Subject: Folding camera quadcopter for next year's range

Hello,

We sell travel electronics under our own label through large retail chains, which review their range every year and look hard at returns. We need a foldable mini camera quadcopter for people who film their holidays. Plan on 100,000 a year.

It must weigh under 250 g ready to fly, because flying rules are lightest below that in most of our markets. Folded, with its propellers on, it has to fit a pocket of 180 × 130 × 95 mm in our travel case. It opens and folds by hand, without tools, and must stay open by itself at full thrust.

On one charge it should hover for 19 minutes. Full thrust should be at least twice its weight, so that it copes with a breeze. It should hold its place hands-off, outdoors and in a living room. It is flown in dry weather only.

The camera sends 1080p video to a phone and must look anywhere from the horizon to straight down while the aircraft hovers.

Customers carry spare batteries. A battery must change by hand in the field, must not go in upside down, and must charge from an ordinary USB-C lead.

The maker is a plastics moulder with its own assembly hall. Its toolroom can keep side slides running in only a few moulds, and nothing on the aircraft line may need soldering; that is done in a separate room.

Please send us a design with your check against these points.

Regards,
Product manager, travel range

---

**Getting the propellers into the pocket**

Two demands pull against each other: 19 minutes of hover wants large propellers, and the pocket wants small ones. I take 152 mm propellers. The power to hold a given weight rises roughly as the diameter falls, so 120 mm ones would need about 1.27 times as much and cut the flight to some 15 minutes.

A rigid 152 mm propeller won't fit. With the front arm folded back, its hub lies 56 mm behind the body's middle, so a propeller turned lengthwise ends 132 mm behind it. The nose is 78 mm ahead, which makes 210 mm against 180. So each propeller has two blades on pivots 14.4 mm apart, which fold back along the arm and are flung open in flight. At 9,000 rpm a 1.1 g blade, with its centre about 40 mm out, pulls with 0.0011 × 0.040 × 942² = 39 N. An M1.6 screw and the sleeve round it carry that between hub and bar.

All four arms swing about upright pins, the front pair backward and the rear pair forward. At one level they would have to lie side by side, and another 23 mm pod on each flank would take the width past 130 mm. I therefore set the rear hinges 20.4 mm higher, and the front arms fold underneath. The front motors then come to rest right under the rear hinges, whose lugs start at 34.2 mm. On top of a level arm, motor and propeller would reach 19.5 + 11.8 + 13.5 = 44.8 mm. So the front arms droop 0.2 mm per mm and their motor seats are sunk to 18.3 mm. Open, front and rear hubs are 157 mm apart, which clears the 152 mm discs.

**Arms that stay open**

The rotors lean forward, by about 12° in front and 7° behind, so that the body comes level in forward flight. It hovers 9.4° nose up, and long front legs with short rear feet stand it at that angle. Measured across the arm the lean is 10°, and it pushes the rear arms toward folding: 1.4 N × 0.173 × 68.6 mm = 17 N mm. The motor's reaction adds up to 16, so the hinge must hold 33 N mm.

A friction hinge would need 33 / (0.2 × 3 mm) = 55 N of clamping on plastic, which creeps, and it leaves the arm wherever the hand lets go. I use a spring-loaded face cam. Its valley lies 10° beyond the open stop, on a ramp of 2.5 mm per radian, so 25 N of spring gives 62 N mm toward the stop before friction. Past mid-travel the spring drives the arm home either way.

Cam and seat are acetal. The pin is cold-headed steel, 2.94 mm across and pressed into its lug, and the hinge screw tightens on the pin's end, so no plastic is clamped. Thrust bends a front hinge with 1.4 N × 82.6 mm = 116 N mm, or 46 MPa at the pin's solid foot if the pin took it all. Left and right balance through one glass-filled nylon beam under the frame, so the thin frame doesn't carry that moment.

**Energy and weight**

Two 1,600 mAh cells in series hold 2 × 3.7 × 1.6 = 11.8 Wh. I estimate 31 W in hover, so 0.32 h takes 9.9 Wh and leaves 16% in reserve. One large cell would hold the same energy, but full thrust would draw about 29 A instead of 14.4 A (4 × 3.6), and pack board and connector are good for 20 A.

The motors are bought 1404 outrunners of 2,300 rpm per volt, which give 4.15 N mm per ampere. The peak of 16 N mm takes 3.9 A, and 9,000 rpm needs 3.9 V + 3.9 A × 0.6 ohm = 6.2 V. I allow 6.7 V with the losses in drives and leads, which a charged pack delivers under load.

The battery slides in from the tail onto a blade connector, and two side latches hold it. Sloping upper shoulders match the bay's mouth, so upside down it stops there. The charger board and USB-C socket sit in the pack's front end, so spares charge on their own. The price is that a battery can't charge inside the aircraft.

**The camera**

A three-axis gimbal would steady the picture better, but two more 2.2 g drives would take the aircraft over 250 g. The camera tilts only, from 15° up to 100° down. A 2 g servo inside the housing turns it about a yoke. If the 8 g camera's centre lay 5 mm off the axis, that would ask 0.4 N mm; the servo stalls at 25.

The yoke stands on four silicone rings of 0.15 N/mm. About 10 g on 0.6 N/mm would bounce near 40 Hz, but the camera's axis lies 18 mm ahead of the rings' middle, so one mode may reach 75 Hz. The rotors' 98 Hz in hover is only 1.3 times that, and isolation starts at 1.41, so softer or better placed rings must be worked out. The camera sinks a few degrees nose down on them, which the servo corrects.

**Boards, leads and air**

The main board lies under the battery with all its cable sockets on its underside, so four belly screws give access to every plug on it. Above the battery a deck carries the video module under a finned heat sink and, at the tail, the satellite receiver with its compass, far from the battery's terminals. A flow camera in the belly holds position indoors. It looks 9.4° ahead of straight down, which the firmware must allow for. Dry use lets me leave vents open: air enters at the nose grille and leaves by louvres and belly slots.

Three leads per motor and one per lamp run inside each arm, past the hinge and into a slack loop in the body. Every slot passes the plugs, so nothing is soldered on the line. Cells, flow camera, battery connector and power switch arrive there already soldered to their boards. The video and control antennas stand in the front legs.

**Moulding and assembly**

At 100,000 a year all the plastic pieces are injection moulded. The frame is PC-ABS for toughness, top shell and belly cover are ABS, and arms with their covers, propellers and hinge beam are glass-filled nylon for stiffness. Walls are mostly 0.9 to 1 mm, with draft along the pull. An arm moulded as a closed tube would need a long side core in each of four moulds. Mine are troughs, open below and closed by a screwed cover, so leads are laid in rather than threaded. Only the yoke needs slides.

Arms are finished first, then stacked on their pins. Main board, deck with camera, top shell and belly follow. Propellers and battery go on last.

**Check against the brief**

- Under 250 g: to be tested. The pieces add up to 86 body + 13 leads and board parts + 67 battery + 8 camera + 46 arms + 18 rotors + 9 blades = 247 g. Less than 3 g is left for anything added, and the first aircraft must be weighed.
- Folded size: met, about 157 × 112 × 82 mm against 180 × 130 × 95, with the blades laid back along the arms.
- Folding by hand, open at full thrust: met by calculation, 62 against 33 N mm at the rear, the worse pair; at most 48 × 2.5 / 68.6 = 1.7 N at the motor folds it, before friction.
- 19 minutes: to be tested; the 31 W estimate gives it with 16% in reserve.
- Thrust: an estimated 5.6 N against 2.4 N, or 2.3 times; to be tested.
- Holding its place: satellite receiver, compass and flow camera are fitted; a height sensor isn't in the model yet and must be chosen; to be tested.
- Dry weather: met; nothing is sealed.
- 1080p to a phone: met by the bought modules; range to be tested.
- Camera view: met at the horizon. Straight down is to be tested, since it needs 99.4° of the 100°; the servo's play must be found and added to the range.
- Battery: met for hand change, wrong insertion and USB-C.
- Slides in one mould, no soldering on the line: met.
- 100,000 a year: the processes suit it, but capacity isn't shown; mould cycles and assembly time, with 72 screws per aircraft, must be worked out.

One hazard remains: the blades are bare, and nothing makes them stop short of a face. Trim domes on the shoulders or dark windows at the front corners would pass for sensors, and whoever trusted them could be hurt. So the body has no such windows, but the 3 mm nub still on each shoulder must come off, and the packaging must say that there is no obstacle sensing. The hazard stays open: the buyer must be asked about guards, for which only 3 g is left.

design.py (build123d, millimetres) builds the pieces and their assembly, and ends with product, the parts list, where each made piece names the folder of its shop programs. Its other words: bodies: what moves as one, the first standing still; joins: how the copies of a body hold; joints: a tree, each at 0 in the pose drawn; after: joints that move first; holds_by: the pair that keeps a setting, or hand, or load; stops: copies that meet at the end of a range; followers: pushed along until they touch; springs: their two ends; cables: drawn only; order: each copy with the way it comes from, and how far; show: about six seconds of the product at work; comes_out: pulls right out; limbs: a latch, tab or flap that bends as part of its piece; yearly: how many are made in a year; spec: the ratings, loads, sizes and flows of such a product; drives: what moves each axis; tools: tool points with their payload; balances: it walks, flies, swims or balances. Part 1 of 3:

FILE: design.py
"""Folding mini camera quadcopter: moulded body, four folding arms, four outrunners with folding blades, tilting camera."""

import math
from functools import cache

from build123d import *


# The nose points to +y. Outlines are corners (x, y, radius); those of the body give its right half.
WALL, BELLY_WALL = 1, 0.9  # shells; the belly cover
BELLY_Z, FLOOR_Z, DECK_Z, SEAM_Z = 10, 21, 40.6, 52  # belly, lower seam, roof of the battery bay, upper seam
BOSS_D, PILOT_D, CLEAR_D, HEAD_ROOM_D = 3.6, 1.35, 1.9, 3.8  # for 1.7 tapping screws
LEAD_IN = 0.3  # the chamfer on spigots, pegs and bores
COVE, SHUT_OFF = 0.5, 3.2  # the radius in inside corners; the lean of an edge at which a mould's halves shut on each other
RAKE, GROUND_Z = 9.4, -4.5  # it stands as it hovers, nose up and with its thrust upright; the ground under the body's middle

# Top shell
RIM = [(27.5, 73, 9), (36.3, 64, 9), (37, 35, 25), (27.2, 8, 22), (26.8, -39.2, 7), (40.8, -52.3, 5), (40.8, -68.3, 6), (15, -78.3, 15)]
ROOF = [  # y, crown, spine edge (x, height), ridge (x, height), flank's middle, flank's edge, edge rounding
    (-78.3, 8.8, 14, 8.6, 15.2, 8.4, 8.2, 8.0, 5.5),
    (-75, 9.0, 14.2, 8.6, 15.4, 8.3, 7.3, 6.4, 5.5),
    (-66, 9.5, 14.5, 9.0, 15.7, 8.7, 5.7, 4.6, 4.2),
    (-54, 10.1, 15, 9.5, 16.2, 9.2, 5.9, 4.6, 3.6),
    (-38, 10.7, 15.5, 10.0, 16.7, 9.7, 7.7, 5.4, 3.4),
    (-5, 11.0, 16.2, 10.3, 17.5, 10.0, 8.2, 5.8, 3.4),
    (5, 10.7, 16.3, 10.2, 18.5, 10.1, 8.3, 6.0, 3.8),
    (17, 10.2, 16, 9.9, 22.2, 10.8, 8.7, 6.2, 4.6),
    (28, 9.7, 15.2, 9.5, 25.4, 11.3, 9.3, 6.6, 6),
    (42, 8.9, 13.8, 8.8, 27, 11.3, 10.2, 8.4, 7.5),
    (62, 7.4, 12, 7.4, 27.6, 10.2, 9.4, 8.2, 7.5),
    (68, 6.9, 12, 6.9, 26, 9.2, 8.9, 8.2, 6.5),
    (73, 6.5, 12, 6.5, 24, 7.6, 7.9, 8.0, 6),
]
NOTCH = [(11.6, 62.4, 3), (14.7, 71.7, 2), (24, 74.2, 0), (24, 77, 0)]
BROW_SEAM_Y, BROW_SEAM_R = 71.2, 68  # an arc about the centre line
BROW_SCREW, GRILLE_SCREW = (25, 60.5), (6.5, 58)
TONGUE_REACH, TONGUE_W, TAB_AT = 2.8, 19, (24.8, -15)
GRILLE_Z, GRILLE_TOP, GRILLE_FRONT = 53.2, 57, 72
GRILLE_POCKET = [(10.6, 63.6, 0.6), (12.9, 70.8, 0.6)]
GRILLE_SLOTS, GRILLE_PITCH, GRILLE_SLOT_W = 9, 2.37, 1.2
VENT = [(17.3, -40.3, 1.7), (16.1, -70.3, 1.8), (25.5, -66.6, 1.8), (25.6, -47.2, 3)]
VENT_Z, LOUVRE_T, SLAT_YS, SLAT_ANGLE = 55, 1.1, (-51.8, -60.8), -46  # the louvre's flange, its slats
NUB_AT, NUB_D = (36, 35.3), 3
BUTTON_Y, BUTTON_W, BUTTON_L, BUTTON_TOP, BUTTON_SEAT, BUTTON_TRAVEL = -67, 13.4, 6.4, 61.7, 59.6, 0.25
LAMP_Y, LAMP_PITCH, LAMP_HOLE_D = -59.9, 3.65, 1.3
BUTTON_FLANGE, BUTTON_PLAY, GUIDE_W, GUIDE_PIN_D = 0.9, 0.3, 2.6, 1.1
KEY_BOARD_Z, KEY_BOARD_T, KEY_BOARD_SCREW = 53.2, 0.8, (10.4, -62)
KEY_BOARD = [(13.3, -53, 1.5), (13.3, -71.5, 1.5)]

# Frame and belly
HULL = {
    FLOOR_Z: [(25, 56, 2.5), (27.6, 52, 4), (28, 35, 25), (24.6, 8, 22), (24.4, -71.5, 4), (15, -76, 15)],
    36: [(25.8, 67.6, 7), (31.8, 60.8, 8), (32, 35, 25), (25.7, 8, 22), (25.4, -72.6, 4), (15, -77.1, 15)],
    SEAM_Z: [(27.4, 72.8, 9), (36.1, 63.9, 9), (36.8, 35, 25), (27, 8, 22), (26.4, -73.7, 4), (15, -78.1, 15)],
}
CAMERA_BAY = [(23, 80, 0), (23, 45, 3)]
WING = [(25.2, -40, 0), (25.2, -74.1, 0), (40.5, -68.1, 6), (40.5, -52.4, 5)]
WING_POCKET = [(26.6, -42, 0), (26.6, -72.2, 0), (36.8, -68, 0), (44.8, -73.9, 0), (44.8, -42, 0)]  # on the shelf; its first two sides are walls
HINGE_POCKET = [(44, 15.2, 0), (44, 38, 0), (21, 38, 9), (21, 15.2, 3)]
BAY_MOUTH_Y, TOWER_AT, TOWER_TOP, TOWER_D, TAIL_SCREW = -67.5, (16, 35.6), 50, 5.7, (29.8, -68.6)
DECK_SCREWS = [(21.7, -28), (-21.7, -28), (21.7, 4), (-21.7, 4), (0, 41.8)]
BEAM_SCREWS, BELLY_SCREWS, BELLY_BOSS_Z = [(11, 23.6), (11, 29.2)], [(7, 36.4), (5, -60.5)], 16.5
BEAM_PEG_X, BEAM_PEG_D, BEAM_PEG_SLOT, BEAM_CLEAR_D = 16.5, 2, 0.8, 2  # the left peg stands in a slot that is so much longer than wide
BELLY_TABS = [(22.7, -58, 1.2, 5), (22.7, -5, 1.2, 5), (14, -65.8, 5, 1.2), (14, 42.9, 5, 1.2)]  # x, y, width, length
LEAD_SLOT, ANTENNA_HOLE = (21.7, -39.5, 3.2, 12), (24, 24)  # the slot passes a rear motor's plug
SPRUE_AT, SPRUE_D = (0, 35.5), 2.6
BELLY = {
    FLOOR_Z: [(27.7, 44.6, 4), (27.9, 35, 25), (24.6, 8, 22), (24.4, BAY_MOUTH_Y, 4)],
    16: [(26.4, 43.8, 5), (26.9, 33, 25), (24.1, 8, 22), (23.9, -67.2, 4.5)],
    12: [(23.4, 42.2, 6), (24.4, 30, 25), (22.3, 8, 22), (22.1, -66.4, 5)],
    BELLY_Z: [(19.8, 39.8, 6), (21, 27, 25), (19.6, 8, 22), (19.4, -65.2, 5)],
}
MAIN_BOARD = [(14.4, 16.2, 0.5), (15.6, 17.4, 0.5), (20.6, 17.4, 1), (20.6, 11.8, 1), (16.5, 11.8, 1), (16.5, -2.6, 1), (20.6, -2.6, 1), (20.6, -10.4, 1), (22.6, -12.4, 1),
              (22.6, -25, 1), (20.6, -27, 1), (20.6, -34.8, 1), (16.5, -34.8, 1), (16.5, -49.2, 1), (20.6, -49.2, 1), (20.6, -55, 1)]
MAIN_BOARD_Z, MAIN_BOARD_T, MAIN_BOARD_SCREWS = 16.5, 0.8, [(18, 14.6), (20.6, -18.7), (18, -52)]
BOARD_PEGS, BOARD_PEG_D, PEG_TIP_Z = [(20.9, -14.4), (-20.9, -23)], 1.5, MAIN_BOARD_Z - 0.6
ARM_PLUG_X, ARM_PLUG_YS, ARM_PLUG_W, ARM_PLUG_T, ARM_PLUG_PITCH = 16, {"front": 4.6, "rear": -42}, 10.4, 2, 2  # Molex Pico-Lock 2.0, four ways; every motor has its leads in ways 1 to 3
LAMP_SOCKETS = {"front": (18, -6), "rear": (18, -31.4)}  # these and SOCKETS: JST SUR, upright, under the main board
SOCKETS, SOCKET_Y, WELL_Y = {"servo": -12.7, "button": -4.9, "satellite": 4.1, "video": 12.3}, 13.8, 18.2  # their leads come down ahead of the board
ANTENNA_SOCKET = (0.9, -52.3)  # U.FL
FLOW_Y, LANDING_LAMP, LENS_D, LENS_FLANGE_D = -40, (7, -50.5), 5, 6.6
REAR_FOOT, POD_REST_Y, FOOT_D, FOOT_H = (14, -60.5), -54, 6, 1.5
LEG_SECTION, LEG_DRAFT, ANTENNA_D, ANTENNA_L, ANTENNA_Z, ANTENNA_GRIP = (8, 10, 3.6), 2, 3, 24, -11.2, 4
LOOM_SHELF_W, LOOM_SHELF_Y = 10, -75.6  # the deck's tail, which keeps the button board's loom out of the battery's way
DECK = [(16.4, 46.6, 2), (16.4, 56.2, 1.5), (27.5, 56.2, 3), (27.5, 40, 2), (19.4, 39.5, 1), (19.4, 10, 1), (24.2, 6.4, 1), (24.2, 1.6, 1), (19.4, -2, 1),
        (19.4, -22, 1), (24.2, -25.6, 1), (24.2, -30.4, 1), (19.4, -32, 1), (19.4, -52, 2), (LOOM_SHELF_W / 2, -52, 2), (LOOM_SHELF_W / 2, LOOM_SHELF_Y, 1)]
GNSS_Y, GNSS_Z, GNSS_POSTS = -39, 50, (12.2, 9)  # the compass lies at the tail, far from the battery's terminals
VIDEO_Y, VIDEO_Z, VIDEO_POSTS, SPINE_W = -6, 45.6, (12.5, 13), 6.4
SINK_W, SINK_L, SINK_H, SINK_FINS = 18, 20, 4, 6

# Battery
PACK = [(18.6, 3, 2), (18.6, -75.4, 2), (13, -77.3, 8)]
PACK_Z, PACK_SEAM_Z, PACK_TOP, PACK_WALL = FLOOR_Z + WALL, 28, 40.1, 0.9
SHOULDER, NOSE_RISE, NOSE_RUN, GUIDE_H, STOP_X, STOP_H = 3.2, 1.6, 2.6, 2.6, 15, 7
PACK_BOARD_Y, PACK_BOARD_W, PACK_BOARD_T, PACK_RIB_X = -5, 34, 0.8, 15.4  # the protection board's front, width and thickness
PACK_KEYS = [(16.7, -8.4, 2.6, 5), (-16.7, -8.4, 2.6, 5), (0, -76, 8, 1.8), (-11.5, 1.8, 5, 1.8)]  # x, y, width, length; the first two back the board
CELL_W, CELL_L, CELL_T, CELL_Y, TAB_X = 34, 62, 6.5, -42.5, 9
LATCH_FRONT_Y, LATCH_ROOT_Y, LATCH_X, LATCH_T, LATCH_H, CATCH_Y, BARB, BARB_PLAY = -45.8, -52.8, 20.4, 2.1, 7, -66.3, 0.7, 0.3
CATCH_X, GRIP = LATCH_X + LATCH_T + 0.2, [(20.4, -70.4, 0.5), (23.6, -71.2, 1), (27, -73.8, 0.6), (28.4, -72.5, 0.6), (25.4, -69.3, 1.5)]
BLADES, BLADE_PITCH, CONNECTOR_Y, USB_X = 5, 2.5, 5.3, 12.3

# Camera, about its tilt axis
TILT_Y, TILT_Z, TILT_RANGE, CAMERA_WALL = 63, 33, (-15, 100), 1.1
CAMERA_FRONT = [(0, 31, 21, 5), (8.8, 30.4, 20.4, 5), (14.2, 26.2, 17, 4), (14.9, 22, 14.6, 4), (15.3, 14, 11.6, 4)]  # depth, width, height, radius
CAMERA_REAR = [(0, 31, 21, 5), (12.4, 29.6, 19.4, 4.6), (13.6, 27.6, 17.6, 3.8)]
CAMERA_SCREW, BARREL_D, OUTPUT_D, OUTPUT_AF, BUSH_D, BUSH_FLANGE_D = (-7.5, 5.4), 7, 3.6, 2.9, 5.4, 7.4
YOKE_Z, YOKE_T, YOKE_LEGS, LEG_T, LEG_W = 46.5, 1.2, (15.9, -17.4), 1.5, 9.4
LEG_ROOT_Y = 57.5  # the legs' rear edges stay clear of deck and dampers as the camera sinks and sways
YOKE = [(11, 33, 3), (11, 40.5, 2), (24.2, 47, 3), (24.2, LEG_ROOT_Y + 1, 2), (19.2, LEG_ROOT_Y + 3, 0), (19.2, TILT_Y + LEG_W / 2 + 0.3, 0)]
HOLDER_W, HOLDER_BACK, LEAD_SLIT = 8.5, 6, 1.3  # the camera module's square lens holder; the slits by which the leads are laid in
DAMPERS, DAMPER_NECK_D, DAMPER_BARB_D, DAMPER_TAIL = [(7, 37), (20.2, 52.5)], 2.2, 3.1, 5
DAMPER_RING, DAMPER_WALL, GUARD_Y, GUARD_D, GUARD_ROOM = (7, 4.1, 2.6), 0.7, 37.3, 2.2, 1.2  # the ring's length, height and width; the post that catches the yoke

# Arm hinge, with heights from the knuckle's underside
KNUCKLE_H, LUG_FACE, LUG_D, LUG_T, KEY_DEPTH, KEY_W = 11.8, -1.8, 12.2, 3.9, 1.2, 2
PIN_D, PIN_PLAY, PIN_SEAT, PIN_HEAD_D, PIN_HEAD_H, PIN_SCREW_L = 3, 0.06, 10.8, 4, 0.8, 4  # the head is that of the screw in the pin
PIN_TAP_L, PIN_DRILL_L = PIN_SCREW_L + 0.7, PIN_SCREW_L + 1.5
KNURL_D, KNURL_BITE, FLANGE_D, FLANGE_T = 3.3, 0.04, 6, 0.6  # the pin's foot fills the lug's whole thickness; the knurl's crests rise from this diameter
CAM_D, CAM_T, CAM_FLOOR, NOSE_H, NOSE_LAND, EAR_R, EAR_W, EAR_ANGLE = 7, 1.2, -0.8, 1.7, 3, 4.5, 1.8, 148
CAM_AF = 5.8  # across the cam's two flats, on which the gate's vestige stays clear of the chamber
VALLEYS, CAM_BIAS, STEEP, STEEP_ARC, GENTLE = 140, 10, 2.5, 26, 1.15  # the ramps rise so many mm a radian: steeply from a valley, then gently to the crest
CAM_Z = CAM_FLOOR + STEEP * math.radians(CAM_BIAS) + NOSE_H
CREST_Z = CAM_FLOOR + STEEP * math.radians(STEEP_ARC) + GENTLE * math.radians(VALLEYS / 2 - NOSE_LAND - STEEP_ARC - 1)
CAM_LIFT, CHAMBER_TOP = CREST_Z + NOSE_H - CAM_Z, 9.4
SPRING_D, SPRING_WIRE, SPRING_COILS, SPRING_FREE, SPRING_FITTED = 6.5, 0.9, 2.5, 8.5, CHAMBER_TOP - CAM_Z - CAM_T  # 25 N open, 48 N on the crest
DOG_R, DOG_PLAY, NOTCH_H, COLLAR_D, COLLAR_H = 6, 0.1, 7, 6.6, 2.2

# Right-hand arms, along x from the hinge pin; swing is the room between the stop dogs, dog the arc of each
ARMS = {
    "front": dict(
        pivot=(36.6, 26.4, 19.5), heading=24.4, fold=-112, swing=114, dog=28, wall=0.9, droop=0.2, under=0.161, seat=(82.6, -2.6, -1.2), lean=(7, 10), pod=(80, -4.9), screws=(24, 58), middle=-1.6,
        seam=((15.6, 5), (9.8, -2), (3.2, -8)), skirt=(80.8, -4.8), leg=(87, -4.6), notch=(150, 6.9, 5.8),
        plan=[(-11.3, -7.7, 3.4), (67.2, -7.4, 6), (74, -16.5, 11), (86, -16.5, 11), (93.5, -8.6, 5),
              (95.4, 0, 3.6), (83, 8.6, 10.5), (72.6, 4, 8), (5.3, 4.6, 7), (-2.5, 8, 6)]),
    "rear": dict(
        pivot=(35, -59.4, 39.9), heading=-32.7, fold=120, swing=120, dog=24, wall=1, droop=0.035, under=0, seat=(68.6, -0.1, 11.8), lean=(3, 10), pod=(70.7, -2.5), screws=(22, 50), middle=0,
        seam=((16.2, 7), (10.5, 0.3), (8.4, -7)), skirt=(70.1, -2.5), leg=None, notch=(136, 5.9, 5),
        plan=[(-6.3, -6.3, 5.9), (59.3, -5.9, 6), (64.3, -13, 10.5), (73, -14.2, 10.5), (83.4, -8.2, 4.5), (82.4, -0.4, 3.6),
              (73.4, 9.4, 9), (65.4, 9.1, 10), (60, 5.6, 8), (14, 6, 30), (-7.9, 8.2, 6.8)]),
}
COVER_WALL, ARM_EDGE_R, COVER_X, COVER_H, SEAT_D, SEAT_T, SOCKET_H = 0.9, 3, 8.5, 2.4, 16.8, 1.3, 0.7
SEAM_W, SEAM_DEPTH, SKIRT_D = 0.5, 0.45, 19  # the seam at an arm's root; the blend from its motor seat down to its pod

# Motor and propeller
BELL_D, BELL_TOP, BASE_D, BASE_T, SHAFT_D, MOTOR_PCD = 18.2, 8.5, 15.7, 1.8, 1.5, 9
PIVOT_R, HUB_D, HUB_T, EYE_D, EYE_T, SLEEVE_D, SLEEVE_H, BAR_W, BAR_T, HEAD_SINK = 7.2, 11.6, 1.2, 6.6, 1.6, 3.3, 1.75, 6.8, 2, 0.7
BLADE = [  # from the pivot: leading edge, trailing edge, pitch angle, thickness
    (2, 2.3, -2.3, 0, 1.5), (4, 3.2, -3, 1, 1.5), (6.5, 4, -3.5, 8, 1.45), (10, 4.5, -4.8, 16, 1.35), (16, 5.3, -6.9, 20, 1.25),
    (22, 6, -8.7, 20, 1.15), (30, 6.5, -9.7, 18, 1.1), (38, 6.5, -9.1, 15, 1.05), (46, 6.1, -8, 13, 1), (54, 5.7, -6.6, 11, 1),
    (61, 4.9, -4.9, 10, 1), (69, 3.8, -3, 9, 1),
]
HEEL_D, HEEL_ANGLE, BLADE_STOPS = 2.2, -58, (-98, 116.7)  # a blade folds back until its heel, and forward until its edge, meets the hub's boss
BLADE_LAND, TIP_R = 0.7, 1.8  # edges left blunt so that they fill
ROTORS = {"front": (-61.4, (-2.5, 0.6)), "rear": (44.4, (-1.6, 1.2))}  # right-hand hub bar from x, and how far each blade stands off its line
SIDES = {"right": 1, "left": -1}
GROUND = Plane.XY.rotated((-RAKE, 0, 0)).move(Pos(0, 0, GROUND_Z))


def both(*points):
    """The points and their twins on the left."""
    return [(side * p[0], *p[1:]) for p in points for side in SIDES.values()]


def whole(half):
    """An outline from its right half."""
    return [*half, *[(-x, y, r) for x, y, r in half[::-1]]]


def turns(corners):
    """Anticlockwise round an outline: each corner, the directions into and out of it, its turn and its radius."""
    if sum(a[0] * b[1] - b[0] * a[1] for a, b in zip(corners, corners[1:] + corners[:1])) < 0:
        corners = corners[::-1]
    points = [Vector(x, y) for x, y, _ in corners]
    for k, point in enumerate(points):
        into, out = (point - points[k - 1]).normalized(), (points[(k + 1) % len(points)] - point).normalized()
        yield point, into, out, math.atan2(into.cross(out).Z, into.dot(out)), corners[k][2]


def outline(corners, inset=0):
    """The face inside an outline of straights and arcs, drawn in by inset."""
    bends = []
    for point, into, out, turn, radius in turns(corners):
        inward = Vector(-(into + out).Y, (into + out).X).normalized()
        point += inward * (inset / math.cos(turn / 2))
        radius = radius and max(radius - math.copysign(1, turn) * inset, 0.3)
        reach = radius * abs(math.tan(turn / 2))
        bends.append((point - into * reach, into, point + out * reach, radius))
    edges = []
    for (_, _, last, _), (start, way, end, radius) in zip(bends[-1:] + bends, bends):
        edges.append(Edge.make_line(last, start))
        if radius:
            edges.append(Edge.make_tangent_arc(start, way, end))
    return Face(Wire(edges))


def oblong(x, y, width, length, radius=0):
    """The corners of a rectangle about x, y."""
    return [(x + i * width / 2, y + j * length / 2, radius) for i, j in ((-1, -1), (1, -1), (1, 1), (-1, 1))]


def prism(corners, z0, z1, draft=0.7, inset=0):
    """An outline drawn from z0 to z1, narrowing by its draft."""
    face, way = corners if isinstance(corners, Face) else outline(corners, inset), Vector(0, 0, abs(z1 - z0))
    solid = Solid.extrude_taper(face, way, draft) if draft else Solid.extrude(face, way)
    return Pos(0, 0, z0) * (solid if z1 > z0 else solid.mirror(Plane.XY))


def peg(at, d, z0, z1, draft=0.6):
    """A round boss or core pin, d across at z0 and narrowing toward z1."""
    length, base = abs(z1 - z0), Plane((at[0], at[1], z0), x_dir=(1, 0, 0), z_dir=(0, 0, z1 - z0))
    return Solid.make_cone(d / 2, d / 2 - length * math.tan(math.radians(draft)), length, base) if draft else Solid.make_cylinder(d / 2, length, base)


def boss(at, tip, root, d=BOSS_D):
    """A boss d across at its tip, widening toward its root."""
    return peg(at, d + 2 * abs(root - tip) * math.tan(math.radians(0.6)), root, tip)


def dowel(at, d, root, tip):
    """A locating peg with a lead-in at its tip."""
    shoulder = tip - math.copysign(LEAD_IN, tip - root)
    return peg(at, d, root, shoulder, 0).fuse(peg(at, d, shoulder, tip, 45))


def lead_in(at, d, mouth, way):
    """The chamfer at the mouth of a hole d across, which runs up (way 1) or down (-1) from there."""
    return peg(at, d + 2 * LEAD_IN, mouth, mouth + way * (LEAD_IN + 0.05), 45)


def pilot(at, mouth, floor):
    """The cored hole for a tapping screw."""
    return peg(at, PILOT_D + 0.04, mouth, floor, 0.55)


def sector(inner, outer, start, angle, z0, z1):
    """A piece of a ring about z, from start through angle."""
    section = Plane.XZ * outline([(inner, z0, 0), (outer, z0, 0), (outer, z1, 0), (inner, z1, 0)])
    return Solid.revolve(section, angle, Axis.Z).rotate(Axis.Z, start)


def twins(*shapes):
    """The shapes and their mirror images on the left."""
    return [twin for shape in shapes for twin in (shape, shape.mirror(Plane.YZ))]


def common(first, second):
    """What lies in both solids."""
    return Compound([solid for solid in (first & second).solids()])


def sharp_edges(solid, inside=False):
    """The edges at which a solid's faces meet at over 25 degrees: its outside corners, or its inside ones."""
    sides = {}
    for face in solid.faces():
        for edge in face.edges():
            sides.setdefault(edge, []).append((face.normal_at(edge @ 0.5), edge % 0.5))
    pairs = ((edge, *faces) for edge, faces in sides.items() if len(faces) == 2)
    return ShapeList(edge for edge, (first, along), (second, _) in pairs if first.get_angle(second) > 25 and (first.cross(second).dot(along) < 0) == inside)


def coved(room, *planes):
    """A room with its corners rounded, but for those that lie in the planes, such as its mouth."""
    return room.fillet(COVE, [edge for edge in sharp_edges(room) if all(abs(plane.to_local_coords(edge @ 0.5).Z) > 0.01 for plane in planes)])


def footed(post, z):
    """A rib or boss with a fillet round its root, on a patch of the floor whose top lies at z."""
    box = post.bounding_box()
    rooted = post.fuse(prism(oblong(box.center().X, box.center().Y, box.size.X + 2, box.size.Y + 2), box.min.Z - 0.1, z, 0)).solid()
    return rooted.fillet(COVE, [edge for edge in sharp_edges(rooted, inside=True) if abs(edge.center().Z - z) < 0.01])


def blend(rows, at):
    """A row between the given ones, on smooth curves that never overshoot them."""
    k = min(max(sum(row[0] <= at for row in rows) - 1, 0), len(rows) - 2)
    step = rows[k + 1][0] - rows[k][0]
    t, values = (at - rows[k][0]) / step, []
    for i in range(1, len(rows[0])):
        rates = [(b[i] - a[i]) / (b[0] - a[0]) for a, b in zip(rows, rows[1:])]
        slopes = [rates[0], *(2 * p * q / (p + q) if p * q > 0 else 0 for p, q in zip(rates, rates[1:])), rates[-1]]
        values.append((1 + 2 * t) * (1 - t) ** 2 * rows[k][i] + t * t * (3 - 2 * t) * rows[k + 1][i] + step * t * (1 - t) * ((1 - t) * slopes[k] - t * slopes[k + 1]))
    return values


# ---------------------------------------------------------------- top shell


@cache
def canopy(inset=0):
    """The solid under the top shell's skin, or under a face inset from it: the roof of ROOF, rounded down to RIM all round.
    It is a quilt of tangent patches in five strips: the spine, and a scoop and a flank on each side."""
    rim, base = outline(whole(RIM), inset - 0.1).outer_wire(), SEAM_Z - 1

    def height(x, y, roof, rounding):
        left = 1 - min(max(rim.distance_to((x, y, 0)) - 0.001, 0) / (rounding - inset), 1)
        return base + (roof + 1 - 1.18 * inset) * math.sqrt(1 - left * left)

    def section(point):
        w, y, _ = point
        crown, spine_x, spine, ridge_x, ridge, middle, outer, rounding = blend(ROOF, y)
        spine_x, ridge_x = min(spine_x, 0.74 * w), min(ridge_x, 0.84 * w)
        flank = [(ridge_x + (w - ridge_x) * t, ridge * (1 - t) * (1 - 2 * t) + 4 * middle * t * (1 - t) + outer * t * (2 * t - 1))
                 for t in (1, 0.992, 0.965, 0.915, 0.84, 0.74, 0.61, 0.46, 0.3, 0.15, 0)]
        roof = [*flank, (ridge_x - 0.6 * (ridge_x - spine_x), spine + 0.25 * (ridge - spine)), (spine_x, spine), (0, 2 * crown - spine)]
        half = [Vector(x, y, height(x, y, z, rounding)) for x, z in roof]
        return half + [Vector(-p.X, p.Y, p.Z) for p in half[-2::-1]]

    stations = []  # along the rim from tail to nose
    for edge in sorted((e for e in rim.edges() if e.center().X > 1), key=lambda e: e.center().Y):
        spans, forward = math.ceil(edge.length / (5 if edge.geom_type == GeomType.CIRCLE else 9)), (edge @ 0).Y < (edge @ 1).Y
        stations += [(edge @ (k / spans if forward else 1 - k / spans), edge.length / spans) for k in range(spans)]
    stations.append((edge @ (1 if forward else 0), 0))
    rows, steps = [section(point) for point, _ in stations], [step for _, step in stations[:-1]]
    rates = [[(q - p) / step for p, q in zip(a, b)] for a, b, step in zip(rows, rows[1:], steps)]
    slopes = [rates[0], *([(p * h + q * g) / (g + h) for p, q in zip(a, b)] for a, b, g, h in zip(rates, rates[1:], steps, steps[1:])), rates[-1]]
    patches = []
    for k, step in enumerate(steps):
        net = [rows[k], [p + s * step / 3 for p, s in zip(rows[k], slopes[k])], [p - s * step / 3 for p, s in zip(rows[k + 1], slopes[k + 1])], rows[k + 1]]
        patches += [Face.make_bezier_surface([row[a:b + 1] for row in net]) for a, b in ((0, 10), (10, 12), (12, 14), (14, 16), (16, 26))]
    floor = Face(Wire([e for patch in patches for e in patch.edges() if max((e @ t).Z for t in (0, 0.5, 1)) < base + 1e-3]))
    return Solid(Shell([*patches, floor])).fix().split(Plane.XY.offset(SEAM_Z))


def notch(inset=0):
    """The gap between the brows, in which the grille lies."""
    return prism(whole(NOTCH), SEAM_Z + 10, SEAM_Z - 1, 1, inset - 0.1)


def notch_wall():
    """The notch with the wall round it, whose back leans as the mould's halves shut beside it"""
    return prism(whole(NOTCH), SEAM_Z + 10, SEAM_Z - 1, SHUT_OFF, -WALL - 0.55)


def behind_seam(gap, draft):
    """All behind the brows' seam, with gap added to its radius."""
    centre = (0, BROW_SEAM_Y - BROW_SEAM_R)
    arc = peg(centre, 2 * (BROW_SEAM_R + gap), SEAM_Z - 1, SEAM_Z + 13, draft)
    return arc.fuse(prism(oblong(0, -35, 100, 110), SEAM_Z - 1, SEAM_Z + 13, 0))


def tongue_slot():
    """Lets the grille's tongue through the notch's wall"""
    return prism(oblong(0, NOTCH[0][1], TONGUE_W + 0.8, 6), SEAM_Z - 1, GRILLE_Z + 1, SHUT_OFF)


def lamp_places():
    return [((k - 1.5) * LAMP_PITCH, LAMP_Y) for k in range(4)]


def roof_room():
    """The room under the top shell, less the walls and bosses that hang from the roof on filleted roots"""
    high = SEAM_Z + 13
    bosses = [boss(at, tip, high) for at, tip in ((BROW_SCREW, SEAM_Z + 1.1), (GRILLE_SCREW, GRILLE_Z + 1), (KEY_BOARD_SCREW, KEY_BOARD_Z + KEY_BOARD_T))]
    hung = [notch_wall(), *twins(prism(VENT, high, VENT_Z, 0.7, -1.3), boss(TOWER_AT, SEAM_Z - 1, high, BOSS_D + 0.4), *bosses)]
    room = canopy(WALL).cut(*hung).solid()
    return room.fillet(COVE, [edge for edge in sharp_edges(room) if (edge @ 0.5).Z > SEAM_Z + 0.01 and any(one.is_inside(edge @ 0.5, 0.001) for one in hung)])


def make_top_shell():
    high = SEAM_Z + 13
    with BuildPart() as fittings:  # the pads and sockets under the roof
        add(prism(oblong(0, BUTTON_Y + 2, BUTTON_W + 3, BUTTON_L + 7, 2), high, BUTTON_SEAT))
        add(twins(prism(oblong(TAB_AT[0] + 0.4, TAB_AT[1], 2.8, 8), high, SEAM_Z - 1)))
        add(twins(boss(TAIL_SCREW, SEAM_Z - 1, high, BOSS_D + 0.4)))
        x, y, _ = ARMS["rear"]["pivot"]  # the sockets in which the rear knuckles' collars turn
        socket = boss((x, y), SEAM_Z - 1, high, COLLAR_D + 2.2).fuse(prism(oblong(x + 5, y, 4, 6), high, SEAM_Z - 1))
        add(twins(socket.cut(peg((x, y), COLLAR_D + 0.25, SEAM_Z - 1, high))))
    with BuildPart() as shell:
        add(canopy())
        add(roof_room().cut(*fittings.part.solids()), mode=Mode.SUBTRACT)
        add(notch(), mode=Mode.SUBTRACT)
        add(behind_seam(-0.05, 0.7), mode=Mode.INTERSECT)
        add(tongue_slot(), mode=Mode.SUBTRACT)
        # Bosses and locating tabs below the seam
        add(twins(boss(TOWER_AT, TOWER_TOP, SEAM_Z + 0.5), boss(TAIL_SCREW, ARMS["rear"]["pivot"][2] + LUG_FACE, SEAM_Z + 0.5),
                  prism(oblong(*TAB_AT, 1.3, 7), SEAM_Z + 0.5, SEAM_Z - 2, 0)))
        nub = peg(NUB_AT, NUB_D, SEAM_Z, SEAM_Z + 3.5, 10)
        add(twins(nub.fillet(0.8, nub.edges().group_by(Axis.Z)[-1])))
        add(twins(prism(VENT, high, VENT_Z - 1, 0.7, -0.1)), mode=Mode.SUBTRACT)
        add(prism(oblong(0, BUTTON_Y, BUTTON_W + 0.5, BUTTON_L + 0.5, 2.2), high, BUTTON_SEAT - 1, 0), mode=Mode.SUBTRACT)
        add(prism(oblong(0, BUTTON_Y, BUTTON_W + 4.4, BUTTON_L + 4.4, 4.2), BUTTON_TOP, BUTTON_TOP - 1.2, 60), mode=Mode.SUBTRACT)  # the dish round the button
        add([hole for at in lamp_places() for hole in (peg(at, LAMP_HOLE_D, high, BUTTON_SEAT - 1, 0), lead_in(at, LAMP_HOLE_D, BUTTON_SEAT, 1))], mode=Mode.SUBTRACT)
        for at, mouth, depth in ((TOWER_AT, TOWER_TOP, 9.5), (TAIL_SCREW, ARMS["rear"]["pivot"][2] + LUG_FACE, 6), (BROW_SCREW, SEAM_Z + 1.1, 5.5),
                                 (GRILLE_SCREW, GRILLE_Z + 1, 4.5), (KEY_BOARD_SCREW, KEY_BOARD_Z + KEY_BOARD_T, 5.4)):
            add(twins(pilot(at, mouth, mouth + depth)), mode=Mode.SUBTRACT)
    return shell.part


@cache
def make_right_brow():
    x, y = BROW_SCREW
    with BuildPart() as room:
        add(canopy(WALL))
        add(prism(oblong(25, 68, 13, 14), SEAM_Z - 1, SEAM_Z + 12), mode=Mode.INTERSECT)
        add(behind_seam(WALL + 0.1, -0.7), mode=Mode.SUBTRACT)
    with BuildPart() as brow:
        add(canopy())
        add(prism(oblong(25, 68, 30, 24), SEAM_Z - 1, SEAM_Z + 12, 0), mode=Mode.INTERSECT)
        add([notch(), behind_seam(0.1, -0.7), room.part], mode=Mode.SUBTRACT)
        # The tongue that a screw draws up against the shell's boss
        add(prism([(x - 3, y - TONGUE_REACH, 2.5), (x + 3, y - TONGUE_REACH, 2.5), (x + 3, BROW_SEAM_Y - 5.3, 0), (x - 3, BROW_SEAM_Y - 2.9, 0)], SEAM_Z, SEAM_Z + 1.1, 0))
        add(peg(BROW_SCREW, CLEAR_D, SEAM_Z, SEAM_Z + 2, 0), mode=Mode.SUBTRACT)
    return brow.part


def make_left_brow():
    return make_right_brow().mirror(Plane.YZ)


def grille_slots():
    """They run back to the notch's wall."""
    length = GRILLE_FRONT - NOTCH[0][1]
    return [prism(oblong((k - (GRILLE_SLOTS - 1) / 2) * GRILLE_PITCH, GRILLE_FRONT - 0.9 - length / 2, GRILLE_SLOT_W, length, 0.3), GRILLE_TOP, GRILLE_TOP - 1.5, 0) for k in range(GRILLE_SLOTS)]


def make_grille():
    corner, (x, y, _) = NOTCH[:2]
    with BuildPart() as grille:
        add(prism(whole([corner, (x, y, 0), (x, GRILLE_FRONT + 0.2, 0)]), GRILLE_Z, GRILLE_TOP, 1, 0.2))
        add(prism(whole(GRILLE_POCKET), GRILLE_Z, GRILLE_TOP - 1.4, 0), mode=Mode.SUBTRACT)
        add(grille_slots(), mode=Mode.SUBTRACT)
        add(prism(whole([(TONGUE_W / 2, GRILLE_SCREW[1] - TONGUE_REACH, 2.5), (TONGUE_W / 2, 63.3, 0)]), GRILLE_Z, GRILLE_Z + 1, 0))  # tongue
        add([peg(at, CLEAR_D, GRILLE_Z, GRILLE_Z + 1, 0) for at in both(GRILLE_SCREW)], mode=Mode.SUBTRACT)
    return grille.part


@cache
def make_right_louvre():
    """A sunk black tray with two raised slats; air leaves by the slot behind each."""
    middle = (VENT[0][0] + VENT[2][0]) / 2
    with BuildPart() as slats:
        for y in SLAT_YS:
            with BuildSketch(Plane((middle, y, VENT_Z), x_dir=Vector(0, 1, 0).rotate(Axis.Z, SLAT_ANGLE), z_dir=Vector(1, 0, 0).rotate(Axis.Z, SLAT_ANGLE))):
                Polygon((-0.65, -0.5), (2.8, -0.5), (2.8, 0.1), (0.6, 2.6), (0.5, 5), (-0.5, 5), align=None)
            extrude(amount=10, both=True)
        add(prism(VENT, VENT_Z - 1, VENT_Z + 6, 0.7, 0.15), mode=Mode.INTERSECT)
        add(canopy(0.4), mode=Mode.INTERSECT)
    with BuildPart() as louvre:
        add(prism(VENT, VENT_Z, VENT_Z - LOUVRE_T, 0, -1.1))  # flange
        add(slats.part)
        for y in (*SLAT_YS, SLAT_YS[1] - 6.5):
            gap = Pos(middle, y) * Rot(Z=SLAT_ANGLE) * prism(oblong(0, -1.25, 24, 1.1), VENT_Z - 2, VENT_Z + 1, 0)
            add(common(gap, prism(VENT, VENT_Z - 2, VENT_Z + 1, 0, 0.6)), mode=Mode.SUBTRACT)
    return louvre.part


def make_left_louvre():
    return make_right_louvre().mirror(Plane.YZ)


def make_button():
    """About its flange's top."""
    height = BUTTON_TOP - BUTTON_SEAT + BUTTON_PLAY
    with BuildPart() as button:
        with BuildSketch():
            RectangleRounded(BUTTON_W, BUTTON_L, 2)
        extrude(amount=height)
        fillet(button.edges().group_by(Axis.Z)[-1], 0.4)
        with BuildSketch():  # flange and stem
            RectangleRounded(BUTTON_W + 2 * BUTTON_FLANGE, BUTTON_L + 2 * BUTTON_FLANGE, 2.6)
        extrude(amount=-1)
        with BuildSketch(Plane.XY.offset(-1)):
            RectangleRounded(BUTTON_W - 2.2, BUTTON_L - 2.2, 0.9)
            Circle(1, mode=Mode.SUBTRACT)
        extrude(amount=height - 0.1, mode=Mode.SUBTRACT)
    return button.part


def make_light_guide():
    """About its bar's top; only the four tips show."""
    with BuildPart() as guide:
        with BuildSketch():
            SlotCenterToCenter(3 * LAMP_PITCH, GUIDE_W)
        extrude(amount=-1.1)
        for x, _ in lamp_places():
            add([peg((x, 0), GUIDE_PIN_D, 0, 2.1, 0), peg((x, 0), 1.7, -1, -4, 3)])
    return guide.part


def make_button_board():
    with BuildPart() as board:
        extrude(outline(whole(KEY_BOARD)), KEY_BOARD_T)
        with Locations(*both(KEY_BOARD_SCREW)):
            Hole(CLEAR_D / 2)
    return board.part


# ---------------------------------------------------------------- frame, deck and belly


def hull(inset=0):
    """The frame's outer body, or a room inset from it, which runs out at the top."""
    return Solid.make_loft([Pos(0, 0, z + inset * (z == FLOOR_Z)) * outline(whole(half), inset).outer_wire() for z, half in HULL.items()])


def camera_bay(inset=0):
    """The room in which the camera tilts, up to the deck."""
    return prism(whole(CAMERA_BAY), FLOOR_Z - 1, DECK_Z, 0.7, inset)


def camera_gap():
    """The bay with its open top, along whose edges the mould shuts."""
    return camera_bay().fuse(prism(camera_bay().faces().sort_by(Axis.Z)[-1].moved(Pos(Z=-DECK_Z)), DECK_Z, SEAM_Z + 1, SHUT_OFF))


def hinge_pocket(inset=0):
    """The room in which a front knuckle swings."""
    z = ARMS["front"]["pivot"][2]
    pocket = prism(HINGE_POCKET, z - 0.4, z + KNUCKLE_H + 0.5 - inset, 0.7, inset)
    return pocket.fillet(COVE - inset, pocket.edges().group_by(Axis.Z)[-1].sort_by(Axis.X)[:-1])


def wing_pocket():
    """The room over a rear hinge's shelf. The mould shuts along its open sides."""
    shelf = Plane.XY.offset(ARMS["rear"]["pivot"][2] + LUG_FACE)
    with BuildPart() as pocket:
        extrude(shelf * outline(WING_POCKET), SEAM_Z - shelf.origin.Z)
        middles = [((a[0] + b[0]) / 2, (a[1] + b[1]) / 2, SEAM_Z - 1) for a, b in zip(WING_POCKET, WING_POCKET[1:] + WING_POCKET[:1])]
        for sides, angle in ((middles[:2], 0.7), (middles[2:], SHUT_OFF)):
            draft([pocket.faces().sort_by_distance(at)[0] for at in sides], shelf, -angle)
        fillet([pocket.edges().sort_by_distance((x, y, SEAM_Z - 5))[0] for x, y, _ in WING_POCKET[1:3]], 1)
        fillet(pocket.edges().sort_by_distance((*middles[0][:2], shelf.origin.Z))[0], COVE)
    return pocket.part


def shoulders(inset=0):
    """The planes of the battery's two sloping shoulders, by which it enters one way up only."""
    return [Plane((side * (PACK[0][0] - SHOULDER), 0, PACK_TOP), z_dir=(side, 0, 1)).offset(-inset) for side in SIDES.values()]


def bay_mouth():
    """The opening under the tail, by which the battery enters and its latches are reached. Its edge leans back, as the mould shuts along it."""
    with BuildPart() as mouth:
        add(prism(oblong(0, BAY_MOUTH_Y - 9, 2 * PACK[0][0] + 1.2, 20), FLOOR_Z, DECK_Z))
        for plane in shoulders(-0.4):
            split(bisect_by=plane, keep=Keep.BOTTOM)
        add(prism(oblong(0, BAY_MOUTH_Y - 9, 70, 20), FLOOR_Z - 1, ARMS["rear"]["pivot"][2] + LUG_FACE - 1.2))
        split(bisect_by=Plane((0, BAY_MOUTH_Y, FLOOR_Z), z_dir=Vector(0, -1, 0).rotate(Axis.X, SHUT_OFF)))
    return mouth.part


def bay_fittings():
    """On the right: the battery's guide with its flared mouth, and the front stop with its gusset, tied to a deck boss."""
    side, front, floor = PACK[0][0] + 0.2, PACK[0][1] - 0.04, FLOOR_Z + WALL
    guide = [(side, front + 1, 0), (side, BAY_MOUTH_Y + 8, 0), (CATCH_X - 0.6, BAY_MOUTH_Y, 0), (CATCH_X + 0.6, BAY_MOUTH_Y, 0), (side + 1, BAY_MOUTH_Y + 8.2, 0), (side + 1, front + 1, 0)]
    stop = [(STOP_X, front, 0), (22, front, 0), (22, front + 1.7, 0), (STOP_X + 1.3, front + 1.7, 0), (STOP_X + 1.3, front + STOP_H + 2, 0), (STOP_X, front + STOP_H + 2, 0)]
    gusset = Plane((0, front + 2, floor + STOP_H), z_dir=(0, 1, 1.1))
    return [footed(prism(guide, FLOOR_Z + 0.8, floor + GUIDE_H, 0), floor), footed(prism(stop, FLOOR_Z, floor + STOP_H, 0.6), floor).split(gusset, Keep.BOTTOM)]


def latch_catch():
    return prism([(CATCH_X, BAY_MOUTH_Y - 1.5, 0), (28, BAY_MOUTH_Y - 1.5, 0), (28, CATCH_Y, 0), (CATCH_X, CATCH_Y, 0)], FLOOR_Z, PACK_SEAM_Z + LATCH_H + 0.5, 0.5)


def deck_boss(x, y):
    """It narrows to a web where it meets the flank, or the camera bay's wall, so that the skin doesn't sink over it."""
    radius, tip, heading = BOSS_D / 2 + 0.2, 5, 90 - math.copysign(105, x) if x else 90
    half = (tip + radius) * math.tan(math.asin(radius / tip))
    section = [(-radius, -half, radius - 0.05), (tip, 0, 0), (-radius, half, radius - 0.05)]
    return Pos(x, y) * Rot(Z=heading) * prism(section, FLOOR_Z, DECK_Z, 0.6)


def floor_ramp():
    """The lead-in on the floor's rear edge."""
    floor, rear = FLOOR_Z + WALL, BAY_MOUTH_Y - 0.2
    return Solid.extrude(Plane.YZ.offset(-PACK[0][0]) * outline([(rear, floor - 0.7, 0), (BAY_MOUTH_Y + 1.4, floor + 0.1, 0), (rear, floor + 0.1, 0)]), (2 * PACK[0][0], 0, 0))

def arm_place(end, side=1):
    """Where an arm's knuckle lies, open."""
    x, y, z = ARMS[end]["pivot"]
    return Location((side * x, y, z), (0, 0, side * ARMS[end]["heading"]))


def cam_angle(end):
    """The line of the cam's noses and ears, from the arm; it clears the stop dogs."""
    return math.copysign(EAR_ANGLE, ARMS[end]["fold"])


def seat_angle(end):
    """The cam seat's crest, from the open arm: its first valley lies CAM_BIAS beyond the open stop, and the two keys take up 4 degrees at worst."""
    return cam_angle(end) + math.copysign(VALLEYS / 2 - CAM_BIAS, ARMS[end]["fold"])


def lug_dogs(end):
    """The two stops between which a knuckle's dogs swing, with their roots, in the arm's frame; they bear 2 N m."""
    swing, dog = ARMS[end]["swing"], ARMS[end]["dog"]
    start = swing * (ARMS[end]["fold"] > 0) + dog / 2
    return [sector(CAM_D / 2, DOG_R, start + turn, 180 - dog - swing, LUG_FACE - 2.4, -DOG_PLAY) for turn in (0, 180)]


def flatted(d, across):
    """A circle with two flats along x."""
    with BuildSketch() as section:
        Circle(d / 2)
        Rectangle(d + 1, across, mode=Mode.INTERSECT)
    return section.face()


def lug_holes(end):
    """The hole into which the pin's knurl is pressed and the slot for the cam seat's tongues, in the arm's frame."""
    foot, bore = LUG_FACE - LUG_T, KNURL_D - KNURL_BITE
    return [peg((0, 0), bore, foot, LUG_FACE, 0), lead_in((0, 0), bore, foot, 1),
            Rot(Z=seat_angle(end)) * prism(oblong(0, 0, KEY_W, CAM_D - 0.3), LUG_FACE, LUG_FACE - KEY_DEPTH, 0)]


def floor_windows():
    """The lattice under the battery, the well for its connector and the leads from above, and the slots for the rear arms' leads."""
    return [*(oblong(x, y, 14.5, 10.2, 1.5) for x, y in both(*((8.6, -10.5 - 12.2 * k) for k in range(4)))), oblong(0, 8.4, 29.6, 22.4, 1.5),
            oblong(0, 26.6, 14, 10.8, 1.5), *(oblong(x, y, *LEAD_SLOT[2:], 1) for x, y in both(LEAD_SLOT[:2]))]


def lead_window():
    """The way by which a rear arm's leads enter the frame."""
    _, y, z = ARMS["rear"]["pivot"]
    return prism(oblong(25, y + 1.5, 5, 17), SEAM_Z, z + LUG_FACE + 2.5, 1)


def frame_room():
    """The frame's inside, with a radius wherever walls, floor and towers meet."""
    towers = twins(boss(TOWER_AT, TOWER_TOP + 0.5, FLOOR_Z, TOWER_D))
    room = hull(WALL).cut(camera_bay(-WALL - 0.3), *twins(hinge_pocket(-WALL)), *(deck_boss(*at) for at in DECK_SCREWS), *towers).solid()
    return coved(room, Plane.XY.offset(SEAM_Z), Plane.XY.offset(DECK_Z))


def make_frame():
    floor, shelf, beam_y = FLOOR_Z + WALL, ARMS["rear"]["pivot"][2] + LUG_FACE, ARMS["front"]["pivot"][1]
    with BuildPart() as fittings:
        add(twins(peg(TOWER_AT, TOWER_D, TOWER_TOP + 0.5, TOWER_TOP + 0.5 + LEAD_IN, 45)))
        add(twins(*(boss(at, FLOOR_Z + 5.5, FLOOR_Z) for at in BEAM_SCREWS)))
        add(twins(*bay_fittings(), latch_catch()))
    with BuildPart() as frame:
        add(hull())
        add(twins(prism(WING, SEAM_Z, shelf - 1.2, 1)))
        add(frame_room().cut(*fittings.part.solids()), mode=Mode.SUBTRACT)
        add(twins(wing_pocket()), mode=Mode.SUBTRACT)
        add(twins(arm_place("rear") * peg((0, 0), LUG_D - 2.6, LUG_FACE - 0.5, LUG_FACE - LUG_T, 8), *(arm_place("rear") * dog for dog in lug_dogs("rear"))))
        add(twins(*(boss(at, MAIN_BOARD_Z + MAIN_BOARD_T, FLOOR_Z + 0.5) for at in MAIN_BOARD_SCREWS), *(boss(at, BELLY_BOSS_Z, FLOOR_Z + 0.5) for at in BELLY_SCREWS)))
        add(twins(prism(oblong(28.4, ARMS["rear"]["pivot"][1], 7, 1.1), shelf - 0.5, shelf - LUG_T + 0.3)))  # a rib from each rear lug to the flank
        add(boss(SPRUE_AT, PEG_TIP_Z, FLOOR_Z + 0.5, SPRUE_D))  # the stub of the sprue
        add([peg(at, BOARD_PEG_D + 0.1, FLOOR_Z + 0.5, MAIN_BOARD_Z).fuse(peg(at, BOARD_PEG_D, MAIN_BOARD_Z, PEG_TIP_Z, 30)) for at in BOARD_PEGS])
        add(twins(*(prism(oblong(*tab), FLOOR_Z, FLOOR_Z - 1.6, 7) for tab in BELLY_TABS)))
        add([camera_gap(), bay_mouth(), floor_ramp(), *twins(hinge_pocket())], mode=Mode.SUBTRACT)
        add(twins(*(arm_place("rear") * hole for hole in lug_holes("rear"))), mode=Mode.SUBTRACT)
        add(twins(lead_window()), mode=Mode.SUBTRACT)
        add(peg(ANTENNA_HOLE, 3.6, FLOOR_Z + 10, FLOOR_Z + 13, 0), mode=Mode.SUBTRACT)  # passes the video antenna's plug
        with BuildSketch(Plane.XY.offset(FLOOR_Z)):  # the hole and the slot for the hinge beam's pegs
            with Locations((BEAM_PEG_X, beam_y)):
                Circle(BEAM_PEG_D / 2 + 0.04)
            with Locations((-BEAM_PEG_X, beam_y)):
                SlotCenterToCenter(BEAM_PEG_SLOT, BEAM_PEG_D + 0.08)
        extrude(amount=WALL, mode=Mode.SUBTRACT)
        add([prism(window, FLOOR_Z, floor + COVE + 0.1, 0) for window in floor_windows()], mode=Mode.SUBTRACT)
        add(twins(peg(TOWER_AT, HEAD_ROOM_D + 0.55, FLOOR_Z, TOWER_TOP - 1.2), peg(TOWER_AT, BOSS_D + 0.25, TOWER_TOP + 1, TOWER_TOP, 0)), mode=Mode.SUBTRACT)
        add(twins(peg(TOWER_AT, CLEAR_D, TOWER_TOP, TOWER_TOP - 2, 0), peg(TAIL_SCREW, CLEAR_D, shelf, shelf - 1.2, 0)), mode=Mode.SUBTRACT)
        add([hole for at in DECK_SCREWS for hole in (pilot(at, DECK_Z, DECK_Z - 5), peg(at, 2, FLOOR_Z, DECK_Z - 6.2))], mode=Mode.SUBTRACT)
        add(twins(*(pilot(at, FLOOR_Z, FLOOR_Z + 4.5) for at in BEAM_SCREWS), *(pilot(at, BELLY_BOSS_Z, floor - 0.9) for at in BELLY_SCREWS),
                  *(pilot(at, MAIN_BOARD_Z + MAIN_BOARD_T, floor + COVE) for at in MAIN_BOARD_SCREWS)), mode=Mode.SUBTRACT)
    return frame.part


def beam_profile(top, *steps):
    """All above the hinge beam or its channels, drawn right through it: from the middle at height top, down each step: x, the height below it, and the radii at its top and foot."""
    half = []
    for x, z, upper, lower in steps:
        half += [(x, top, upper), (x + 0.1, z, lower)]
        top = z
    return Pos(0, ARMS["front"]["pivot"][1]) * across(whole([*half, (50, top, 0), (50, FLOOR_Z + 5, 0)]))


def beam_channels(grow=0):
    """The two hollows under the hinge beam, either side of its middle rib."""
    x, _, z = ARMS["front"]["pivot"]
    bottom, roof = z + LUG_FACE - LUG_T, beam_profile(FLOOR_Z - 1.2 + grow, (17.6 + grow, z - 1.7 + grow, 0.9, 0.6))
    rooms = [prism(oblong(0, screw_y, 2 * x - LUG_D - 3, 4.5, 0.9), bottom, FLOOR_Z, 0.6, -grow).cut(roof).solid() for _, screw_y in BEAM_SCREWS]
    return [coved(room, Plane.XY.offset(bottom)) for room in rooms]


def make_hinge_beam():
    x, y, z = ARMS["front"]["pivot"]
    face, bottom = z + LUG_FACE, z + LUG_FACE - LUG_T
    with BuildPart() as beam:
        with BuildSketch(Plane.XY.offset(bottom)):
            with Locations((0, y)):
                SlotCenterToCenter(2 * x, LUG_D)
        extrude(amount=FLOOR_Z - bottom, taper=0.7)
        add(beam_profile(FLOOR_Z, (18.9, z - 0.4, 0.8, COVE), (x - LUG_D / 2 - 0.4, face, 0.8, COVE)), mode=Mode.SUBTRACT)
        add(beam_channels(), mode=Mode.SUBTRACT)
        add(twins(*(arm_place("front") * dog for dog in lug_dogs("front"))))
        add(twins(dowel((BEAM_PEG_X, y), BEAM_PEG_D, FLOOR_Z, FLOOR_Z + 1.4)))
        add(twins(*(arm_place("front") * hole for hole in lug_holes("front")), *(peg(at, BEAM_CLEAR_D, FLOOR_Z, face, 0) for at in BEAM_SCREWS)), mode=Mode.SUBTRACT)
    return beam.part


def module_posts(y, spread):
    return both((spread[0], y + spread[1]), (spread[0], y - spread[1]))


def make_deck():
    """The battery bay's roof, which carries the modules, the looms along its spine, and the camera's dampers. The frame's towers locate it."""
    top = DECK_Z + 1
    with BuildPart() as deck:
        add(prism(whole(DECK), DECK_Z, top, 0))
        add(twins(prism(oblong(18.3, -11, 1, 78), top, top + 1.5, 0)))
        add(boss((0, GUARD_Y), YOKE_Z + 6.5, top, GUARD_D))
        for y, z, spread in ((GNSS_Y, GNSS_Z, GNSS_POSTS), (VIDEO_Y, VIDEO_Z, VIDEO_POSTS)):
            add([boss(at, z, top) for at in module_posts(y, spread)])
            add([pilot(at, z, z - 5) for at in module_posts(y, spread)], mode=Mode.SUBTRACT)
            add(twins(prism(oblong(SPINE_W / 2 + 6.8, y, 13.6, 2 * spread[1] - 5, 2), DECK_Z, top, 0)), mode=Mode.SUBTRACT)
        with BuildSketch(Plane.XY.offset(DECK_Z)):
            with Locations((0, 20)):
                RectangleRounded(32, 21, 2)
            for places, d in ((DECK_SCREWS, CLEAR_D), (both(*DAMPERS), DAMPER_NECK_D)):
                with Locations(*places):
                    Circle(d / 2)
            with Locations(*both((TOWER_AT[0] + 3, TOWER_AT[1]))):
                SlotCenterToCenter(6, TOWER_D + 0.35)
        extrude(amount=1, mode=Mode.SUBTRACT)
    return deck.part


def belly_body(inset=0):
    """The belly's outer body, or a room inset from it; the wall turns from upright at the rim to level at the bottom."""
    shifts = ((0, 1), (0.25, 1), (0.65, 0.9), (1, 0.6))  # up and inward
    return Solid.make_loft([Pos(0, 0, z + inset * up) * outline(whole(half), inset * inward).outer_wire() for (z, half), (up, inward) in zip(BELLY.items(), shifts)])


def beam_notches():
    """The gaps in the belly's sides for the hinge beam and the front knuckles."""
    _, y, z = ARMS["front"]["pivot"]
    return twins(prism(HINGE_POCKET, FLOOR_Z, z - 0.4, SHUT_OFF, -0.1), prism(oblong(28, y, 12, LUG_D + 1.4), FLOOR_Z, z + LUG_FACE - LUG_T - 0.2, SHUT_OFF))


def sole(x, y):
    """The plane on which a foot pad is stuck, at x, y."""
    return GROUND.offset(FOOT_H).shift_origin(Axis((x, y, 0), (0, 0, 1)))


def rear_foot(inset=0):
    """A rear foot, or its hollow."""
    return peg(REAR_FOOT, FOOT_D + 1 - 2 * inset, BELLY_Z + BELLY_WALL, 0, 3).split(sole(*REAR_FOOT).offset(inset))


def make_belly_cover():
    with BuildPart() as cover:
        add(belly_body())
        ribs = twins(prism(oblong(21, POD_REST_Y, 12, 1), BELLY_Z, MAIN_BOARD_Z - 1.8))  # behind the spots on which the folded front pods rest
        add(belly_body(BELLY_WALL).cut(*ribs), mode=Mode.SUBTRACT)
        add(twins(rear_foot()))
        add(twins(rear_foot(WALL)), mode=Mode.SUBTRACT)
        add(twins(*(footed(boss(at, BELLY_BOSS_Z, BELLY_Z + 0.5, HEAD_ROOM_D + 2), BELLY_Z + BELLY_WALL) for at in BELLY_SCREWS)))
        for at in BELLY_SCREWS:
            add(twins(boss(at, BELLY_BOSS_Z - 1.1, BELLY_Z, HEAD_ROOM_D), peg(at, CLEAR_D, BELLY_BOSS_Z, BELLY_Z, 0)), mode=Mode.SUBTRACT)
        add(beam_notches(), mode=Mode.SUBTRACT)
        with BuildSketch(Plane.XY.offset(BELLY_Z)):
            with Locations((0, -8)):
                with GridLocations(4.2, 9.5, 9, 4):  # vents under the drivers
                    SlotOverall(7.5, 2, rotation=90)
            with Locations((0, FLOW_Y), *both(LANDING_LAMP)):
                Circle(LENS_D / 2 + 0.04)
        extrude(amount=BELLY_WALL, mode=Mode.SUBTRACT)
    return cover.part


def make_lamp_lens():
    """About the inner face of the wall that it is glued into."""
    with BuildPart() as lens:
        with BuildSketch(Plane.XZ):
            with BuildLine():
                Polyline((LENS_D / 2 - LEAD_IN, -1 - LEAD_IN), (LENS_D / 2, -1), (LENS_D / 2, 0), (LENS_FLANGE_D / 2, 0), (LENS_FLANGE_D / 2, 1), (0, 1), (0, -1.6))
                TangentArc((0, -1.6), (LENS_D / 2 - LEAD_IN, -1 - LEAD_IN), tangent=(1, 0))
            make_face()
        revolve()
    return lens.part


def make_main_board():
    with BuildPart() as board:
        extrude(outline(whole(MAIN_BOARD)), MAIN_BOARD_T)
        with Locations(*both(*MAIN_BOARD_SCREWS)):
            Hole(CLEAR_D / 2)
        with Locations(*BOARD_PEGS):
            Hole(BOARD_PEG_D / 2 + 0.05)
    return board.part


# ---------------------------------------------------------------- battery


def pack_half(end, inset=0):
    """The battery case from its seam to its top or bottom, or the room in it. Its nose slopes to lead it in."""
    way = math.copysign(1, end - PACK_SEAM_Z)
    nose = Plane((0, PACK[0][1] - NOSE_RUN, end), z_dir=(0, NOSE_RISE, way * NOSE_RUN)).offset(-inset)
    with BuildPart() as half:
        add(prism(whole(PACK), PACK_SEAM_Z, end - way * inset, 0.6, inset))
        if not inset:
            fillet(half.edges().group_by(Axis.Z)[-1 if way > 0 else 0], 1)
        for plane in [nose, *(shoulders(inset) if way > 0 else [])]:
            split(bisect_by=plane, keep=Keep.BOTTOM)
    return half.part


def pack_room(end):
    """The room in the tray or the lid."""
    return coved(pack_half(end, PACK_WALL).solid(), Plane.XY.offset(PACK_SEAM_Z))


def board_ribs(end, reach):
    """The ribs that hold the protection board's lower or upper edge in a slot: two ahead of it as far as reach, and one behind its middle."""
    ahead, behind = PACK_BOARD_Y + 0.08, PACK_BOARD_Y - PACK_BOARD_T - 0.08
    with BuildPart() as ribs:
        add([*twins(prism(oblong(PACK_RIB_X - 1.2, ahead + 4, 1.1, 8), end, reach, 0.6)), prism(oblong(0, behind - 2.5, 1.2, 5), end, PACK_SEAM_Z + math.copysign(0.5, end - PACK_SEAM_Z), 0.6)])
        add(pack_half(end, PACK_WALL / 2), mode=Mode.INTERSECT)
    return ribs.part


def socket_window():
    return prism(oblong(0, PACK[0][1] - 0.5, BLADES * BLADE_PITCH + 1.2, 2), PACK_SEAM_Z - 2.7, PACK_SEAM_Z + 2.7, 0)


def usb_window():
    """USB-C, 9.2 x 3.5."""
    with BuildPart() as window:
        with BuildSketch(Plane.XZ.offset(-PACK[0][1])):
            with Locations((USB_X, PACK_SEAM_Z)):
                SlotOverall(9.2, 3.5)
        extrude(amount=1.5, both=True)
    return window.part


def make_battery_tray():
    with BuildPart() as tray:
        add(pack_half(PACK_Z))
        add([pack_room(PACK_Z), socket_window(), usb_window()], mode=Mode.SUBTRACT)
        add(board_ribs(PACK_Z, PACK_SEAM_Z - 2))
        for key in PACK_KEYS:  # they locate the lid for welding
            rib = prism(oblong(*key), PACK_Z + PACK_WALL, PACK_SEAM_Z + 2, 0.6)
            add([common(rib, pack_half(PACK_Z, 0.1)), common(rib, pack_half(PACK_TOP, PACK_WALL + 0.05))])
    return tray.part


def latch_root():
    """The hollow of the box on which a latch stands; its length spreads the latch's moment along the wall."""
    return prism(oblong((PACK[0][0] + LATCH_X) / 2, LATCH_ROOT_Y + 2.8, LATCH_X - PACK[0][0], 3, 0.4), PACK_SEAM_Z, PACK_SEAM_Z + LATCH_H - 1, 0.6)


def make_battery_lid():
    """Each latch frees its barb under about 4 N; its grip flares out beyond the flank, so that the fingers that press it also pull the battery."""
    side, outer = PACK[0][0], LATCH_X + LATCH_T
    latch = [(side - 0.5, LATCH_FRONT_Y, 0), (side - 0.5, LATCH_ROOT_Y, 0), (LATCH_X, LATCH_ROOT_Y, 0.6), *GRIP, (outer, BAY_MOUTH_Y - 1.1, 1),
             (outer, CATCH_Y + BARB_PLAY, 0.3), (CATCH_X + BARB, CATCH_Y + BARB_PLAY, 0), (CATCH_X + BARB, CATCH_Y + 0.9, 0), (outer, CATCH_Y + 3.2, 1), (outer, LATCH_FRONT_Y - 2.4, 1)]
    with BuildPart() as lid:
        add(pack_half(PACK_TOP))
        add(twins(prism(latch, PACK_SEAM_Z, PACK_SEAM_Z + LATCH_H, 0.6)))
        fillet([edge for edge in sharp_edges(lid.part, inside=True) if abs(edge.center().X) < LATCH_X], COVE)
        add([pack_room(PACK_TOP), socket_window(), usb_window(), *twins(latch_root())], mode=Mode.SUBTRACT)
        add(board_ribs(PACK_TOP, PACK_SEAM_Z + 5))
    return lid.part


def make_cell():
    """Its tabs reach the protection board. The upper cell lies the other way up, so that the two currents' fields cancel at the compass."""
    tab = PACK_BOARD_Y - PACK_BOARD_T - CELL_Y - CELL_L / 2
    with BuildPart() as cell:
        Box(CELL_W, CELL_L, CELL_T, align=(Align.CENTER, Align.CENTER, Align.MIN))
        fillet(cell.edges().filter_by(Axis.Y), 1.5)
        with Locations(*both((TAB_X, (CELL_L + tab) / 2, CELL_T / 2))):
            Box(6, tab, 0.2)
    return cell.part
